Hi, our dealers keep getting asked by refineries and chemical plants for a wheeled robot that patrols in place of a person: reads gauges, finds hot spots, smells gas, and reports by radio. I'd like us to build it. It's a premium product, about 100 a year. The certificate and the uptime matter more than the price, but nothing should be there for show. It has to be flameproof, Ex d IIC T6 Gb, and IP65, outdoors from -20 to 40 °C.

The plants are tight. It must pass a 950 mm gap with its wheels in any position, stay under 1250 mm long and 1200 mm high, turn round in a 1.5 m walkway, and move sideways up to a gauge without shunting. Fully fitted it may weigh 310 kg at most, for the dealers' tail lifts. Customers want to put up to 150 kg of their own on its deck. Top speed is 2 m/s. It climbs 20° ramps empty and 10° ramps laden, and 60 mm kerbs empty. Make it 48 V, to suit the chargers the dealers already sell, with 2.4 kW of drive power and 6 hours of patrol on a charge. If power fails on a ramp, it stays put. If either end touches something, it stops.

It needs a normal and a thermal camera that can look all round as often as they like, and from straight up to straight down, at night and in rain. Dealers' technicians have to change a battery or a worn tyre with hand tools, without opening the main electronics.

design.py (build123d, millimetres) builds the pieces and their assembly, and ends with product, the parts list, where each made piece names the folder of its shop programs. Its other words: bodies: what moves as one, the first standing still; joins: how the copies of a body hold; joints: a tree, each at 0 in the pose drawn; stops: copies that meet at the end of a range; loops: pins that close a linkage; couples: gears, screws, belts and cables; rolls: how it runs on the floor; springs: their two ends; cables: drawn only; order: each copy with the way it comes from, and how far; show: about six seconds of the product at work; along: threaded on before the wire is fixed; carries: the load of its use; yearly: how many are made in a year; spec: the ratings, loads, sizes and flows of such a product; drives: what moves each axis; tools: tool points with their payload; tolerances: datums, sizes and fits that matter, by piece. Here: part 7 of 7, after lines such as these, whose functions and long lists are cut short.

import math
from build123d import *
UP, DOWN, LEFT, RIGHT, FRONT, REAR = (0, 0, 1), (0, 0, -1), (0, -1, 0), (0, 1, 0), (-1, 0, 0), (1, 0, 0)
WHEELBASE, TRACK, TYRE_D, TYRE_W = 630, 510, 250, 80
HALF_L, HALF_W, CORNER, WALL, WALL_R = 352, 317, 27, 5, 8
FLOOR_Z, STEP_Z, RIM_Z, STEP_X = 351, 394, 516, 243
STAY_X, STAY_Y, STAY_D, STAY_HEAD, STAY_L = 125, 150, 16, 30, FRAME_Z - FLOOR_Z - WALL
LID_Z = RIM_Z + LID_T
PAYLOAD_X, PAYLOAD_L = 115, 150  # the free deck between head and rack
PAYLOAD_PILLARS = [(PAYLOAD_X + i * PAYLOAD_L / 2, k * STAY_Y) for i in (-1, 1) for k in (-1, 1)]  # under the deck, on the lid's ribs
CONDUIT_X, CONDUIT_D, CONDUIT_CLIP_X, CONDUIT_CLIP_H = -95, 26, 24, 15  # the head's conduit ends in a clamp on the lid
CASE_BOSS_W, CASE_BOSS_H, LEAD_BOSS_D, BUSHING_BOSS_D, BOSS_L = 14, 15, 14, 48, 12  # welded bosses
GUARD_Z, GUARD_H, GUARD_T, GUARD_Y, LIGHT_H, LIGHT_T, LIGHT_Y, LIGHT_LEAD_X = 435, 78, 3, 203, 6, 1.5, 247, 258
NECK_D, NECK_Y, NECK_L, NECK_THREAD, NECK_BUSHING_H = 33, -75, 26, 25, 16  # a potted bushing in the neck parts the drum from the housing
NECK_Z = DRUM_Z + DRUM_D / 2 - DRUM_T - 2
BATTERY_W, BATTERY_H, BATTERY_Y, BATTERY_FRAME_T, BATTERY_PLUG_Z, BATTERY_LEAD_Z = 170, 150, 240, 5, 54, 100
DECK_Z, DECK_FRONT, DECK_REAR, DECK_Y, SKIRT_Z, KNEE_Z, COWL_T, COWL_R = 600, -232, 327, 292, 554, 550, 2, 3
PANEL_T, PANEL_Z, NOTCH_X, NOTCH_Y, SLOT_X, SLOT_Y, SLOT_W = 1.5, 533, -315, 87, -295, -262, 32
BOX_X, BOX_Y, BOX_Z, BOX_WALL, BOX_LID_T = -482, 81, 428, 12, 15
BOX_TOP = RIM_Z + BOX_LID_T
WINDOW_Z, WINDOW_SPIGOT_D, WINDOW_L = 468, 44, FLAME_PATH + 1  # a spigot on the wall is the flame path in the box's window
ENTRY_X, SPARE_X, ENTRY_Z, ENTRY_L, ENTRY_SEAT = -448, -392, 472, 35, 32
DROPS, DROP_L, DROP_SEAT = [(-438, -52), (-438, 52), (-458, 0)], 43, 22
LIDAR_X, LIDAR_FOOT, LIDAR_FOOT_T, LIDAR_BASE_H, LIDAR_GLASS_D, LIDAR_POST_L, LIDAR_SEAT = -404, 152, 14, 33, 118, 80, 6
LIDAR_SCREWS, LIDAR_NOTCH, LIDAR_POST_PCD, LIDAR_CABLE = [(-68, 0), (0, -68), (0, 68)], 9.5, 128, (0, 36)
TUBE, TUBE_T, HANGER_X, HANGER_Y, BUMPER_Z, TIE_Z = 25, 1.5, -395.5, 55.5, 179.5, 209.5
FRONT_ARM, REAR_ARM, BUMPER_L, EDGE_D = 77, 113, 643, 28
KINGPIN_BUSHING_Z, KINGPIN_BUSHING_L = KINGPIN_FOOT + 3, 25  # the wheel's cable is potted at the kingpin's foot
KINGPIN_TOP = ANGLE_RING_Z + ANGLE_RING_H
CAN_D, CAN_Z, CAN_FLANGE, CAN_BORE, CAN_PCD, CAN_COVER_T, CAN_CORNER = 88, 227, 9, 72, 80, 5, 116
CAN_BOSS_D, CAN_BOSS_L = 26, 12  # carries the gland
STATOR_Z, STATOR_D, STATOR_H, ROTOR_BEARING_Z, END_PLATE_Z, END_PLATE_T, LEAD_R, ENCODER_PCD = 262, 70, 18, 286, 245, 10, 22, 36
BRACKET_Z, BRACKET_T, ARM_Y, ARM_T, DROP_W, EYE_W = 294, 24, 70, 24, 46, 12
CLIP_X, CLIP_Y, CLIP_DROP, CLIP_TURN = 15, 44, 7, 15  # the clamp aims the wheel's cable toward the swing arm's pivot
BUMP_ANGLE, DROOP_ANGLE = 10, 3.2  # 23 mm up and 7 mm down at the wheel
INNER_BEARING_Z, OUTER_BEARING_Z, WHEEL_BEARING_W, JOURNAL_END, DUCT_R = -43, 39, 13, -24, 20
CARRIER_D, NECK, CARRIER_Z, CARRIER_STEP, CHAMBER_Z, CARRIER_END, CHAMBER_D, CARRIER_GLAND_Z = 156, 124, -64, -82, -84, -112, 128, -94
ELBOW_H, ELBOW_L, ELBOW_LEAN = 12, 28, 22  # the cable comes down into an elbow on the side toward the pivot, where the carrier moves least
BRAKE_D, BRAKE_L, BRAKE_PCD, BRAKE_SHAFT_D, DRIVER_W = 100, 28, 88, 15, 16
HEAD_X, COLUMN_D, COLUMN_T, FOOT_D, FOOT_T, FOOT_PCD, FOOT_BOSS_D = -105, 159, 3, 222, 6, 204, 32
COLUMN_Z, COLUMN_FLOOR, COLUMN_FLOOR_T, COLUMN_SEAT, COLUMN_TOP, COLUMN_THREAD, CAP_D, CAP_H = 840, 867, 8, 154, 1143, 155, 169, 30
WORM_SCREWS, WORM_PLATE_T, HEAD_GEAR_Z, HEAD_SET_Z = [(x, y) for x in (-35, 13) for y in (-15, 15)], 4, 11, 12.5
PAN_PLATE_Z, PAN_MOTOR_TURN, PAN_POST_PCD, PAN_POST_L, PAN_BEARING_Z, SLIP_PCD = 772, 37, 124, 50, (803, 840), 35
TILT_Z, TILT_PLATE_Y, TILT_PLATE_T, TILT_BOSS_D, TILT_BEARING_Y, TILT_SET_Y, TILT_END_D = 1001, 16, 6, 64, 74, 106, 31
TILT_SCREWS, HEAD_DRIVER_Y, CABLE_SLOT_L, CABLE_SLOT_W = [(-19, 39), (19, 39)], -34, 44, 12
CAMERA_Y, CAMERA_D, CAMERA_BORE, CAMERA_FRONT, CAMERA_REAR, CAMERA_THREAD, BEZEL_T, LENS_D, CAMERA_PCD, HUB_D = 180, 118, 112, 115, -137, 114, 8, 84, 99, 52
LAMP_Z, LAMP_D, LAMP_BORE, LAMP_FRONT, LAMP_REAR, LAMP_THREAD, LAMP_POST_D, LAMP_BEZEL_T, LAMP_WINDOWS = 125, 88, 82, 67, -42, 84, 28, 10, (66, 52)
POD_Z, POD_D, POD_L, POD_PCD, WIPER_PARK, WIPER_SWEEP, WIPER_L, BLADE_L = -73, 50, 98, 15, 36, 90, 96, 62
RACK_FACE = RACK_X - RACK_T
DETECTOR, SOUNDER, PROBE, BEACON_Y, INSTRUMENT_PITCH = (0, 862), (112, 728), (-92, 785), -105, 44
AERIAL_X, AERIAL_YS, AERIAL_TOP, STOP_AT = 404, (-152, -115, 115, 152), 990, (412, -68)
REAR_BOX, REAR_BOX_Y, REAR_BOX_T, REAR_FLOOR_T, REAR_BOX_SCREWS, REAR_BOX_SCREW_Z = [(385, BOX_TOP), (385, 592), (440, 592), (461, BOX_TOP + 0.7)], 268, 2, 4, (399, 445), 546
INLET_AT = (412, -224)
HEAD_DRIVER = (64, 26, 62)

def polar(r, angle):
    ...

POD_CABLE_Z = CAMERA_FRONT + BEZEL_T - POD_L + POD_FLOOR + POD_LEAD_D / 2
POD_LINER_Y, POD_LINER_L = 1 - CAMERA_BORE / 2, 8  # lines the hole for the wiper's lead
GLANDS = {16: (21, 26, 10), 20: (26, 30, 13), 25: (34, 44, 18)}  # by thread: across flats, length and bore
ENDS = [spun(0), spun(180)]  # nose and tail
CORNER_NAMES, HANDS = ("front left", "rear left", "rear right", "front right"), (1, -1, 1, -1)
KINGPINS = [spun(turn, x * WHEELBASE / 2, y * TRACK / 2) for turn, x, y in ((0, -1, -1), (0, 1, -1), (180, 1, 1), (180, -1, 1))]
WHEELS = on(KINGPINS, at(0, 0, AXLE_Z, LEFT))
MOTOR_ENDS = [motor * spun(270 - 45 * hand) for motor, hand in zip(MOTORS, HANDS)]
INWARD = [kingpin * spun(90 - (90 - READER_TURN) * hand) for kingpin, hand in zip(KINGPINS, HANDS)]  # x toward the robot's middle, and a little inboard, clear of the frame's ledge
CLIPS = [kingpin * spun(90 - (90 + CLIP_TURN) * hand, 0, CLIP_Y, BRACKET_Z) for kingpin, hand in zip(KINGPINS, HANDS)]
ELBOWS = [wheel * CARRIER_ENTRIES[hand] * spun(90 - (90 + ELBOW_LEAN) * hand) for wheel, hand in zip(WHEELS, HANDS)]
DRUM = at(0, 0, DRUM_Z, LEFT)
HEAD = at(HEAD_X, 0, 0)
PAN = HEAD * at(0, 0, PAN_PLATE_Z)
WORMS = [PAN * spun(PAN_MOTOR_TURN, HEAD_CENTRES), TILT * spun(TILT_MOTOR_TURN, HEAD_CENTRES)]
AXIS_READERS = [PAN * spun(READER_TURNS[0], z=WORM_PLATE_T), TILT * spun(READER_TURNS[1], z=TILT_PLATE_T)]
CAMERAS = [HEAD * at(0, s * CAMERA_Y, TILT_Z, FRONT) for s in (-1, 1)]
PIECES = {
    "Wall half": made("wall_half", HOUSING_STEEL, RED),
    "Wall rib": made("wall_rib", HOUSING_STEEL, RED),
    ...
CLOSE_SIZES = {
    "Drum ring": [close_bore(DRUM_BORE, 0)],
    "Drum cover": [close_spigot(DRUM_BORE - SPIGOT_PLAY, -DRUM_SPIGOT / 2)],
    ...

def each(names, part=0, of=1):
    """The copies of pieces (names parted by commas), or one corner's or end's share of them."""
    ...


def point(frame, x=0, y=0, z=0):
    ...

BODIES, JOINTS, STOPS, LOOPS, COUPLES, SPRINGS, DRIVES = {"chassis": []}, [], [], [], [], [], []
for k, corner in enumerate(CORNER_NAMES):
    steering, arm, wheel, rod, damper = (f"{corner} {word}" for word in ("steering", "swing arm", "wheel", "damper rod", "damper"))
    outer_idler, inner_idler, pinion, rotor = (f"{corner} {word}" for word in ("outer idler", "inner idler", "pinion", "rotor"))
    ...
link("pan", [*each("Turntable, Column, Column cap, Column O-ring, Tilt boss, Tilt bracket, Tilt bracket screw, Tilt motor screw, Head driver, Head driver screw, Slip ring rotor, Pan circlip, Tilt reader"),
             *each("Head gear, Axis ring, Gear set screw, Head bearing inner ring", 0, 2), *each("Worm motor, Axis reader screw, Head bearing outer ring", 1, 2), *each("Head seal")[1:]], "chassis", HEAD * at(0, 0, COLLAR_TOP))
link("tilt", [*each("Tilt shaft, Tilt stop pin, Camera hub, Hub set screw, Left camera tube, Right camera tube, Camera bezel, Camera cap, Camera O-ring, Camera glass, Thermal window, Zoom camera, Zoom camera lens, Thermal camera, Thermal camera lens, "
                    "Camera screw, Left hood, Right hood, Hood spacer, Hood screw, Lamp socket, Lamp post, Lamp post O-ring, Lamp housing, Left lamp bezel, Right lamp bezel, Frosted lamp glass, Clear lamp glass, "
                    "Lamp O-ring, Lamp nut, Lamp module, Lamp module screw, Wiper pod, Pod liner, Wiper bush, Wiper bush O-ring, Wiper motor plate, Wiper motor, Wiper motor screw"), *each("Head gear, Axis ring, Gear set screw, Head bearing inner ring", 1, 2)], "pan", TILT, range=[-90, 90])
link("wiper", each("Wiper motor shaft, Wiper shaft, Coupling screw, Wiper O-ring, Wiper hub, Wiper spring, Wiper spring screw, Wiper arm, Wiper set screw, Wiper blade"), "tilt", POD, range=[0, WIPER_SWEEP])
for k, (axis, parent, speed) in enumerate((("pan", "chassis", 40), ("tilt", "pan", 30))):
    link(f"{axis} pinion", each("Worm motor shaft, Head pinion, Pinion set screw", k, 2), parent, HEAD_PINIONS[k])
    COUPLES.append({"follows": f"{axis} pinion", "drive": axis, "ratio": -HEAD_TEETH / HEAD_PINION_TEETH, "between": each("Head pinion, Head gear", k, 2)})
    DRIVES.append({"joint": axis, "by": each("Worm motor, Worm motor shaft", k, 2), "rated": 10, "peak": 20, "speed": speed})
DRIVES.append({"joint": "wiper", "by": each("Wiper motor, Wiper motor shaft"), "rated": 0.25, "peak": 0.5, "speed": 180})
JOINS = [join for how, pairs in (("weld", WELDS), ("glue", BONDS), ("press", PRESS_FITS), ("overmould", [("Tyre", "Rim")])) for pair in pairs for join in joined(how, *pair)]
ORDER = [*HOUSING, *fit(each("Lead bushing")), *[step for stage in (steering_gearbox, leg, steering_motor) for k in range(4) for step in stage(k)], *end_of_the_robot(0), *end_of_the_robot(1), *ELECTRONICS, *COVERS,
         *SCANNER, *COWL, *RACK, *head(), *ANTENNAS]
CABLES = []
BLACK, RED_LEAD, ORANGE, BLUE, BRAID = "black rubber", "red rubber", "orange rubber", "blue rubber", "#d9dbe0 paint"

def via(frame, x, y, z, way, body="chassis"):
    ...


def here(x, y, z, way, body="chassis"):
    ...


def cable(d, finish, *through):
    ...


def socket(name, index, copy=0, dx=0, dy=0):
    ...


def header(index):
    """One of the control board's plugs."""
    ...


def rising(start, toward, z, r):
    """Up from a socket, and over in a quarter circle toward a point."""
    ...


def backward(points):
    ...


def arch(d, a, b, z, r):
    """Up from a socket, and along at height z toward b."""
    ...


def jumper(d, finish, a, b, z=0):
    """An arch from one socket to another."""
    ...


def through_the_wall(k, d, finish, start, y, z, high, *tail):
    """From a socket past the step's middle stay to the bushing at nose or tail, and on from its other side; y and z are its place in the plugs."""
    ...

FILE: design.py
for x, finish, end, z in ((-4, RED_LEAD, socket("Main fuse", 0), 482), (4, BLACK, socket("Distribution block", 2), 470)):
    plug, r, neck = BATTERY_Y + 12, (BATTERY_LEAD_Z - BATTERY_PLUG_Z) / 2, (x, NECK_Y, NECK_Z + NECK_L + NECK_BUSHING_H)
    cable(7, finish, via(DRUM, x, BATTERY_PLUG_Z, plug, UP), via(DRUM, x, BATTERY_PLUG_Z + r, plug + r, RIGHT), via(DRUM, x, BATTERY_LEAD_Z, plug, DOWN), via(DRUM, x, BATTERY_LEAD_Z, r - NECK_Y, DOWN),
          here(x, NECK_Y, NECK_Z, UP))
    cable(7, finish, *arch(7, neck, end, z, 25), *backward(rising(end, neck, z, 25)))
jumper(7, RED_LEAD, socket("Main fuse", 2), socket("Isolator", 0), 494)
jumper(7, RED_LEAD, socket("Isolator", 2), socket("Contactor", 2))
jumper(7, RED_LEAD, socket("Contactor", 0), socket("Distribution block", 0))
jumper(6, ORANGE, socket("Isolator", 1), socket("Distribution block", 1))
jumper(6, ORANGE, socket("Distribution block", 0, dx=-7), socket("Converter 24 V", 2), 462)
jumper(6, ORANGE, socket("Distribution block", 1, dx=-7), socket("Converter 12 V", 2), 470)
jumper(6, BLACK, socket("Converter 24 V", 0), socket("Fuse block", 0))
jumper(6, BLACK, socket("Converter 12 V", 0), socket("Fuse block", 2), 462)
jumper(4, BLACK, socket("Fuse block", 2, dx=-6), socket("Computer", 0))
jumper(4, BLACK, socket("Fuse block", 2, dx=6), socket("Router", 0), 478)
jumper(6, BLACK, socket("Fuse block", 1), socket("Safety relay", 0), 484)
jumper(4, BLACK, socket("Fuse block", 1, dx=6), header(0), 466)
jumper(3, BLACK, socket("Safety relay", 1, dx=-6), header(9))
jumper(3, BLACK, socket("Safety relay", 1), socket("Contactor", 1), 480)
jumper(3, BLACK, socket("Safety relay", 1, dx=6), header(1))
jumper(4, BLUE, socket("Computer", 2), socket("Router", 1), 452)
jumper(4, BLUE, socket("Computer", 1), header(2), 446)
jumper(3, BLUE, socket("Gyroscope", 1), header(3))
jumper(3, BLACK, socket("Isolator", 1, dx=6), header(1), 490)

DRIVERS = (0, 1, 3, 2)  # the driver of each corner
for k, corner in enumerate(CORNER_NAMES):
    kingpin, inward, hand, wheel, driver = KINGPINS[k], INWARD[k], HANDS[k], WHEELS[k], DRIVERS[k]
    steering, arm, nose, side = f"{corner} steering", f"{corner} swing arm", k in (0, 3), 1 if k > 1 else -1
    outer, inner, end = (0, 2, ENDS[0]) if nose else (2, 0, ENDS[1])
    y = side if nose else -side  # in the frame of its end
    jumper(8, ORANGE, socket("Distribution block", 1, dx=(-22, 22, 35, -35)[k], dy=0), socket("Servo driver", inner, driver, dx=0), (452, 452, 488, 488)[k])
    jumper(3, BLUE, header(4), socket("Servo driver", inner, driver, dx=11), 484 - 3 * k)
    jumper(5, RED_LEAD, socket("Safety relay", 0, dx=5 * k - 8, dy=4), socket("Servo driver", inner, driver, dx=-11), 490)  # safe torque off, safely limited speed, and the brake's 24 V
    start, clip, elbow, clip_z = socket("Servo driver", outer, driver), CLIPS[k], ELBOWS[k], BRACKET_Z - CLIP_DROP
    half, turn_y = abs(start[0] - point(kingpin)[0]) / 2, TRACK / 2 - STAY_Y + 10  # the loop round the step's stay
    loop = [via(kingpin, 0, 40, 488, RIGHT), via(kingpin, 0, turn_y, 488, RIGHT), via(kingpin, hand * half, turn_y + half, 488, (hand, 0, 0)), via(kingpin, 2 * hand * half, turn_y, 488, LEFT)]
    cable(9, BLACK, via(kingpin, 0, 0, KINGPIN_BUSHING_Z + KINGPIN_BUSHING_L, UP, steering), via(kingpin, 0, 0, 448, UP, steering), *loop, *backward(rising(start, loop[-1][1], 488, 40)))
    cable(10, BRAID, via(kingpin, 0, 0, KINGPIN_BUSHING_Z + KINGPIN_BUSHING_L, DOWN, steering), via(kingpin, 0, 0, KINGPIN_BUSHING_Z, DOWN, steering), via(kingpin, -hand, 30, clip_z, (0.1 * hand, 1, 0), steering),
          via(clip, 0, 6 * hand, -CLIP_DROP, (0, hand, 0), steering), via(kingpin, 54 * hand, 118, 243, (0.58 * hand, 0.24, -0.78), steering),
          via(elbow, ELBOW_L, 0, ELBOW_H, FRONT, arm), via(elbow, 6, 0, ELBOW_H, FRONT, arm))
    for finish, dx, dy in ((ORANGE, -2.9, 0), (ORANGE, 0, -1.5), (ORANGE, 2.9, 0), (BLUE, 0, 1.5)):  # three phases, and the sensors' lead, round the brake
        cable(2.8, finish, via(wheel, hand * (CHAMBER_D / 2 + 8), dy, CARRIER_GLAND_Z + hand * dx, (-hand, 0, 0), arm),
              *[via(wheel, *polar(56 - dy, 90 - hand * (90 - a)), CARRIER_GLAND_Z + hand * dx - drop, (*polar(1, 90 + hand * a), 0), arm) for a, drop in ((14, 0), (45, 3), (72, 5))],
              via(wheel, dx, 55 + dy, CHAMBER_Z - 2, (0, -1, 1.6), arm), via(wheel, dx, 38, CHAMBER_Z + 5 + dy, LEFT, arm), via(wheel, dx, DUCT_R + dy, CARRIER_Z - 4, UP, arm), via(wheel, dx, DUCT_R + dy, -2, UP, arm))
    inlet = lambda z: via(wheel, hand * (CHAMBER_D / 2 + 8), -3.5, CARRIER_GLAND_Z + z, (-hand, 0, 0), arm)
    cable(2, BLACK, inlet(2), via(wheel, hand * BRAKE_D / 2, -3.5, CARRIER_GLAND_Z + 2, (-hand, 0, 0), arm))
    cable(2, BLUE, inlet(-2), via(wheel, hand * 55, -5, -107, DOWN, arm), via(wheel, hand * 44, -5, -118.5, (-hand, 0, 0), arm), via(wheel, hand * 10, -5, -118.5, (-hand, 0, 0), arm))
    jumper(3, BLUE, socket("Servo driver", outer, driver, dx=11), point(inward, 43, 0, KINGPIN_TOP))
    motor_end, drop = MOTOR_ENDS[k], (DROPS[0][0], y * abs(DROPS[0][1]))
    conduit = [via(end, *drop, BOX_Z - DROP_L - 26, DOWN), via(end, -420, y * 30, 300, (0.6, -0.4 * y, -1)), via(end, -372, y * 18, 225, (0.3, 0, -1)),
               via(end, -345, y * 28, 144, (1, 0.4 * y, -0.2)), via(motor_end, LEAD_R, 0, CAN_Z - CAN_COVER_T - CAN_BOSS_L - 26, UP)]
    cable(16, BRAID, *conduit)
    through_the_wall(int(not nose), 8, BLACK, socket("Servo driver", 1, driver), y * 11, -4, WINDOW_Z, via(end, -410, y * 28, WINDOW_Z, (-1, y, 0)), via(end, *drop, BOX_Z + 6, DOWN), *conduit,
                     via(motor_end, LEAD_R, 0, CAN_Z + 4, UP))
    cable(4, BLACK, via(motor_end, LEAD_R + 1, 0, CAN_Z, UP), via(motor_end, LEAD_R + 5.5, 0, STATOR_Z - 5, UP))
    cable(2, BLUE, via(motor_end, LEAD_R - 3, 0, CAN_Z - 2, UP), via(motor_end, 10, 0, END_PLATE_Z - 6.5, FRONT))
    lamp = ((-1 if nose else 1) * LIGHT_LEAD_X, side * (HALF_W + GUARD_T), GUARD_Z)
    run = arch(2.5, header(5), (lamp[0], side * 220), 476, 10)
    cable(2.5, BLACK, *run, here(lamp[0], side * 220, 476, (lamp[0] - run[-1][1][0], side * 220 - run[-1][1][1], 0)), here(lamp[0], side * 290, GUARD_Z, (0, side, 0)), here(*lamp, (0, side, 0)))

for k, end in enumerate(ENDS):
    edge = HANGER_X - TUBE - (FRONT_ARM, REAR_ARM)[k] - TUBE / 2
    conduit = [via(end, *DROPS[2], BOX_Z - DROP_L - 26, DOWN), via(end, -418, 0, 285, (1, 0, -1)), via(end, -366, 0, 208, DOWN), via(end, -420, 0, 156, FRONT), via(end, edge + 20, 0, 156, FRONT)]
    cable(16, BRAID, *conduit)
    through_the_wall(k, 4, BLACK, socket("Safety relay", 2, dx=8 * k - 4), 0, 13, 482, via(end, -425, 0, 480, FRONT), via(end, *DROPS[2], BOX_Z + 10, DOWN),
                     *conduit, via(end, edge - 8, 0, BUMPER_Z - TUBE / 2, (-1, 0, 1.5)))

LIDAR_LEAD, GLAND_MOUTH_Z = (LIDAR_X + LIDAR_CABLE[0], LIDAR_CABLE[1]), RIM_Z - GLANDS[20][1]
through_the_wall(0, 6, BLUE, socket("Router", 0, dx=8), 8, 6, 470, here(-397, 19, 466, (-1, 2, -0.5)), here(*LIDAR_LEAD, GLAND_MOUTH_Z, UP), here(*LIDAR_LEAD, BOX_TOP + LIDAR_FOOT_T + LIDAR_BASE_H - LIDAR_SEAT, UP))

FOOT_MOUTH_Z = DECK_Z + FOOT_T - BOSS_L - GLANDS[20][1]
HEAD_CONDUIT = [here(ENTRY_X, -BOX_Y - ENTRY_L - 44, ENTRY_Z, LEFT), here(-452, -215, 474, (0, -1, 0.1)), here(-420, -262, 505, (1, -0.2, 1.2)), here(-372, SLOT_Y, 552, (1, 0, 0.6)), here(-290, SLOT_Y, 554, (1, 0, 0)),
                here(-200, SLOT_Y, 552, REAR), here(CONDUIT_X, -STAY_Y - 8, LID_Z + CONDUIT_CLIP_H, RIGHT), here(CONDUIT_X, -STAY_Y + 6, LID_Z + CONDUIT_CLIP_H, RIGHT)]
cable(CONDUIT_D, BRAID, *HEAD_CONDUIT)
through_the_wall(0, 9, BLACK, socket("Fuse block", 1, dx=-6), -5, 5, 460, here(-404, -12, ENTRY_Z + 4, (-1, -0.3, 0)), here(ENTRY_X, -BOX_Y + 16, ENTRY_Z, LEFT), *HEAD_CONDUIT,
                 here(HEAD_X, -30, FOOT_MOUTH_Z - 30, RIGHT), here(HEAD_X, 0, FOOT_MOUTH_Z, UP), here(HEAD_X, 0, PAN_PLATE_Z + WORM_PLATE_T, UP))
jumper(4, BLUE, socket("Router", 1, dx=7), socket("Fuse block", 0, dx=7), 470)  # the head's Ethernet and its motors' 24 V join its cable here
jumper(4, RED_LEAD, socket("Safety relay", 0, dx=-8, dy=-4), socket("Fuse block", 0, dx=-7), 478)
cable(2, BLUE, via(PAN, 3, -3, WORM_PLATE_T, DOWN), via(PAN, -12, -6, -8, FRONT), via(PAN, -66, -6, -8, FRONT), via(PAN, -73.7, -3, 2, UP), via(PAN, -64, 0, 9, REAR), via(AXIS_READERS[0], 49, 0, 4, FRONT))
cable(3, BLACK, via(PAN, -4, 2, WORM_PLATE_T, DOWN), via(PAN, -22, -6, -16, FRONT), via(WORMS[0], -100, 14, -16.5, LEFT), via(WORMS[0], -84, 0, -16.5, REAR))

DRIVER_TOP = COLUMN_FLOOR + HEAD_DRIVER[2] + 6
LOOP_R, LOOP_BEND = 47, 18  # the cameras' leads lie in one loose turn round the tilt shaft, which closes and opens as it tilts
cable(5, BLACK, via(HEAD, 0, 0, PAN_PLATE_Z + WORM_PLATE_T + 45, UP, "pan"), via(HEAD, 0, 0, COLUMN_FLOOR, UP, "pan"), via(HEAD, 4, HEAD_DRIVER_Y + HEAD_DRIVER[1] / 2, COLUMN_FLOOR + 25, LEFT, "pan"))
cable(3, BLACK, via(HEAD, -21, HEAD_DRIVER_Y, DRIVER_TOP, UP, "pan"), via(HEAD, -40, -28, COLUMN_FLOOR + 83, (-1, 0.5, 0), "pan"), via(HEAD, -60, -8, COLUMN_FLOOR + 63, (0, 0.4, -1), "pan"), via(WORMS[1], -62, -15.75, -16.5, RIGHT, "pan"))
cable(2, BLUE, via(HEAD, 21, HEAD_DRIVER_Y, DRIVER_TOP, UP, "pan"), via(HEAD, 44, -14, COLUMN_FLOOR + 85, (0.5, 1, 0), "pan"), via(HEAD, 54, 16, COLUMN_FLOOR + 97, RIGHT, "pan"), via(AXIS_READERS[1], 49, 0, 4, FRONT, "pan"))

for k, side in enumerate((-1, 1)):
    tube = CAMERAS[k]
    for d, x, z, tail in ((5, 0, -3, [via(tube, 0, 0, CAMERA_FRONT - 90, UP, "tilt")]),
                          (3, 3, 4, [via(tube, 0, 30, 0, RIGHT, "tilt"), via(tube, 0, LAMP_Z - 34, 0, RIGHT, "tilt")]),
                          (3, -3, 4, [via(tube, 0, -36, 16, (0, -1, 0.6), "tilt"), *[via(tube, 0, POD_LINER_Y - y, POD_CABLE_Z, LEFT, "tilt") for y in (0, POD_LINER_L)],
                                      via(tube, 0, POD_Z, POD_CABLE_Z + 12, UP, "tilt")]))[:3 - k]:
        entry = -30 + side * (7 if d == 5 else 1.5)  # into the shaft's slot, beside the tilt motor
        far = x - 2 * LOOP_BEND
        loop = [via(HEAD, far + 2 * LOOP_R, entry, TILT_Z + 6, UP, "pan"), via(HEAD, far + LOOP_R, entry, TILT_Z + 6 + LOOP_R, FRONT, "pan"),
                via(HEAD, far, entry, TILT_Z - 20, DOWN, "tilt"), via(HEAD, far + LOOP_BEND, entry, TILT_Z - 20 - LOOP_BEND, REAR, "tilt")]
        cable(d, BLACK, via(HEAD, 2 * x - 11 * side, HEAD_DRIVER_Y, DRIVER_TOP, UP, "pan"), *loop, via(HEAD, x, entry, TILT_Z - 20, UP, "tilt"),
              via(HEAD, x, entry + 28 * side, TILT_Z + z, (0, side, 0), "tilt"), via(HEAD, x, side * 135, TILT_Z + z, (0, side, 0), "tilt"),
              *([via(HEAD, 6, side * 162, TILT_Z, (0, side, 0), "tilt")] if d == 5 else []), *tail)

RACK_MOUTH_Y = BOX_Y + ENTRY_L + GLANDS[25][1]
for plug, (dx, dz), (y, z), climb in ((6, (-3, 2), DETECTOR, [here(346, 60, 680, (0, -1, 1))]), (7, (3, 2), SOUNDER, []), (8, (0, -3), PROBE, [here(352, 20, 650, (0, -1, 0.5))])):
    through_the_wall(1, 4, BLACK, header(plug), -5 + dx, 5 + dz, 470 + 2 * dx, here(-SPARE_X + dx, 40, ENTRY_Z + dz, RIGHT), here(-SPARE_X + dx, RACK_MOUTH_Y, ENTRY_Z + dz, RIGHT),
                     here(372 + dx, 190 + dz, 504, (-0.6, 0, 1)), here(356 + dx, 172 + dz, 570, (0, -0.5, 1)), *climb, here(340, y, z - 26, UP), here(RACK_FACE, y, z, FRONT))
through_the_wall(1, 7, ORANGE, socket("Distribution block", 1, dx=7), 0, -12, 456, here(410, 12, 460, (1, 0.5, 0.2)), here(-ENTRY_X, 56, ENTRY_Z, RIGHT), here(-ENTRY_X, BOX_Y + ENTRY_L - 9, ENTRY_Z, RIGHT))
through_the_wall(1, 3, BLACK, header(9), 0, -6, 450, here(414, 8, 468, (1, 0.5, 0.2)), here(5 - ENTRY_X, 56, ENTRY_Z + 3, RIGHT), here(5 - ENTRY_X, BOX_Y + ENTRY_L - 9, ENTRY_Z + 3, RIGHT))  # the pilot

REAR_LEAD = (-LIDAR_LEAD[0], -LIDAR_LEAD[1])


def to_the_tail(d, finish, start, dx, dy, *tail):
    """Through the rear wiring box up into the antenna housing."""
    through_the_wall(1, d, finish, start, 7 - dy, 6 + dx, 482, here(397, dy - 19, 467 + dx, (1, -2, -0.4)), here(REAR_LEAD[0] - dx, REAR_LEAD[1] + dy, GLAND_MOUTH_Z, UP),
                     here(REAR_LEAD[0] - dx, REAR_LEAD[1] + dy, BOX_TOP + 6, UP), *tail)


for k, y in enumerate(AERIAL_YS):
    way = 1 if y > 0 else -1
    to_the_tail(3, BLACK, socket("Router", 2, dx=4 * k - 6), 2.6 if k in (1, 2) else 0.6, 3 * k - 4.5, here(AERIAL_X - 10, REAR_LEAD[1] + way * 24, 556, (0, way, 0)), here(AERIAL_X - 4, y - way * 22, 558, (0, way, 0)),
                here(AERIAL_X, y, REAR_BOX[1][1] - 12, UP))
to_the_tail(4, BLACK, socket("Safety relay", 2, dx=10), -3.2, 2.1, here(STOP_AT[0], STOP_AT[1] + 11, 558, LEFT))
cable(3, BLACK, here(STOP_AT[0], STOP_AT[1] - 11, 558, LEFT), here(INLET_AT[0], INLET_AT[1] + 24, 556, LEFT), here(INLET_AT[0] - 4, INLET_AT[1] + 2, BOX_TOP, DOWN))  # the override's two channels go on to the key
to_the_tail(4, BLACK, socket("Isolator", 1, dx=-6), -3.2, -2.1, here(432, -70, 552, LEFT), here(INLET_AT[0] + 6, INLET_AT[1] + 20, 552, LEFT), here(*INLET_AT, BOX_TOP, DOWN))

product = {
    "name": "Flameproof four-wheel-steered inspection robot",
    "yearly": 100,
    "pieces": PIECES,
    "bodies": BODIES,
    "joins": JOINS,
    "joints": JOINTS,
    "stops": STOPS,
    "loops": LOOPS,
    "couples": COUPLES,
    "springs": SPRINGS,
    "drives": DRIVES,
    "rolls": {"along": list(FRONT), "wheels": [[f"{corner} wheel", f"Tyre-{k + 1}"] for k, corner in enumerate(CORNER_NAMES)]},
    "tools": [{"on": "Cowl-1", "at": [PAYLOAD_X, 0, DECK_Z], "payload_kg": 150}],
    "carries": [{"on": each("Deck pillar")[-len(PAYLOAD_PILLARS):], "newtons": 1470}],  # the payload lies on the deck over these, and is lashed to the lifting lugs
    "tolerances": {name: {"general": "ISO 2768-mK", "features": features} for name, features in CLOSE_SIZES.items()},
    "cables": CABLES,
    "order": ORDER,
    "show": [{"move": {"roll": 600, "pan": -50, "tilt": 20}, "seconds": 1.5},
             {"move": {"pan": 60, "tilt": -25, "wiper": WIPER_SWEEP}, "light": True, "seconds": 1.5},
             {"move": {"wiper": 0, "tilt": 35, **{f"{corner} steering": -51 * hand for corner, hand in zip(CORNER_NAMES, HANDS)}}, "seconds": 1},
             {"move": {"pan": 0, "tilt": 0, **{f"{corner} steering": -90 * hand for corner, hand in zip(CORNER_NAMES, HANDS)}}, "seconds": 1},
             {"move": {"roll": 600, **{f"{corner} steering": 0 for corner in CORNER_NAMES}}, "seconds": 1},
             *[{"move": {"roll": roll, **{f"{corner} swing arm": BUMP_ANGLE * (end in corner.split()) for corner in CORNER_NAMES}}, "seconds": 0.4}
               for roll, end in ((450, "rear"), (450 - WHEELBASE / 2, None), (450 - WHEELBASE, "front"), (300 - WHEELBASE, None))]],
    "spec": {"size": [1112, 726, None], "grams": 240000, "volts": 48, "watts": 2400, "ip": 65, "run_hours": 6},
}
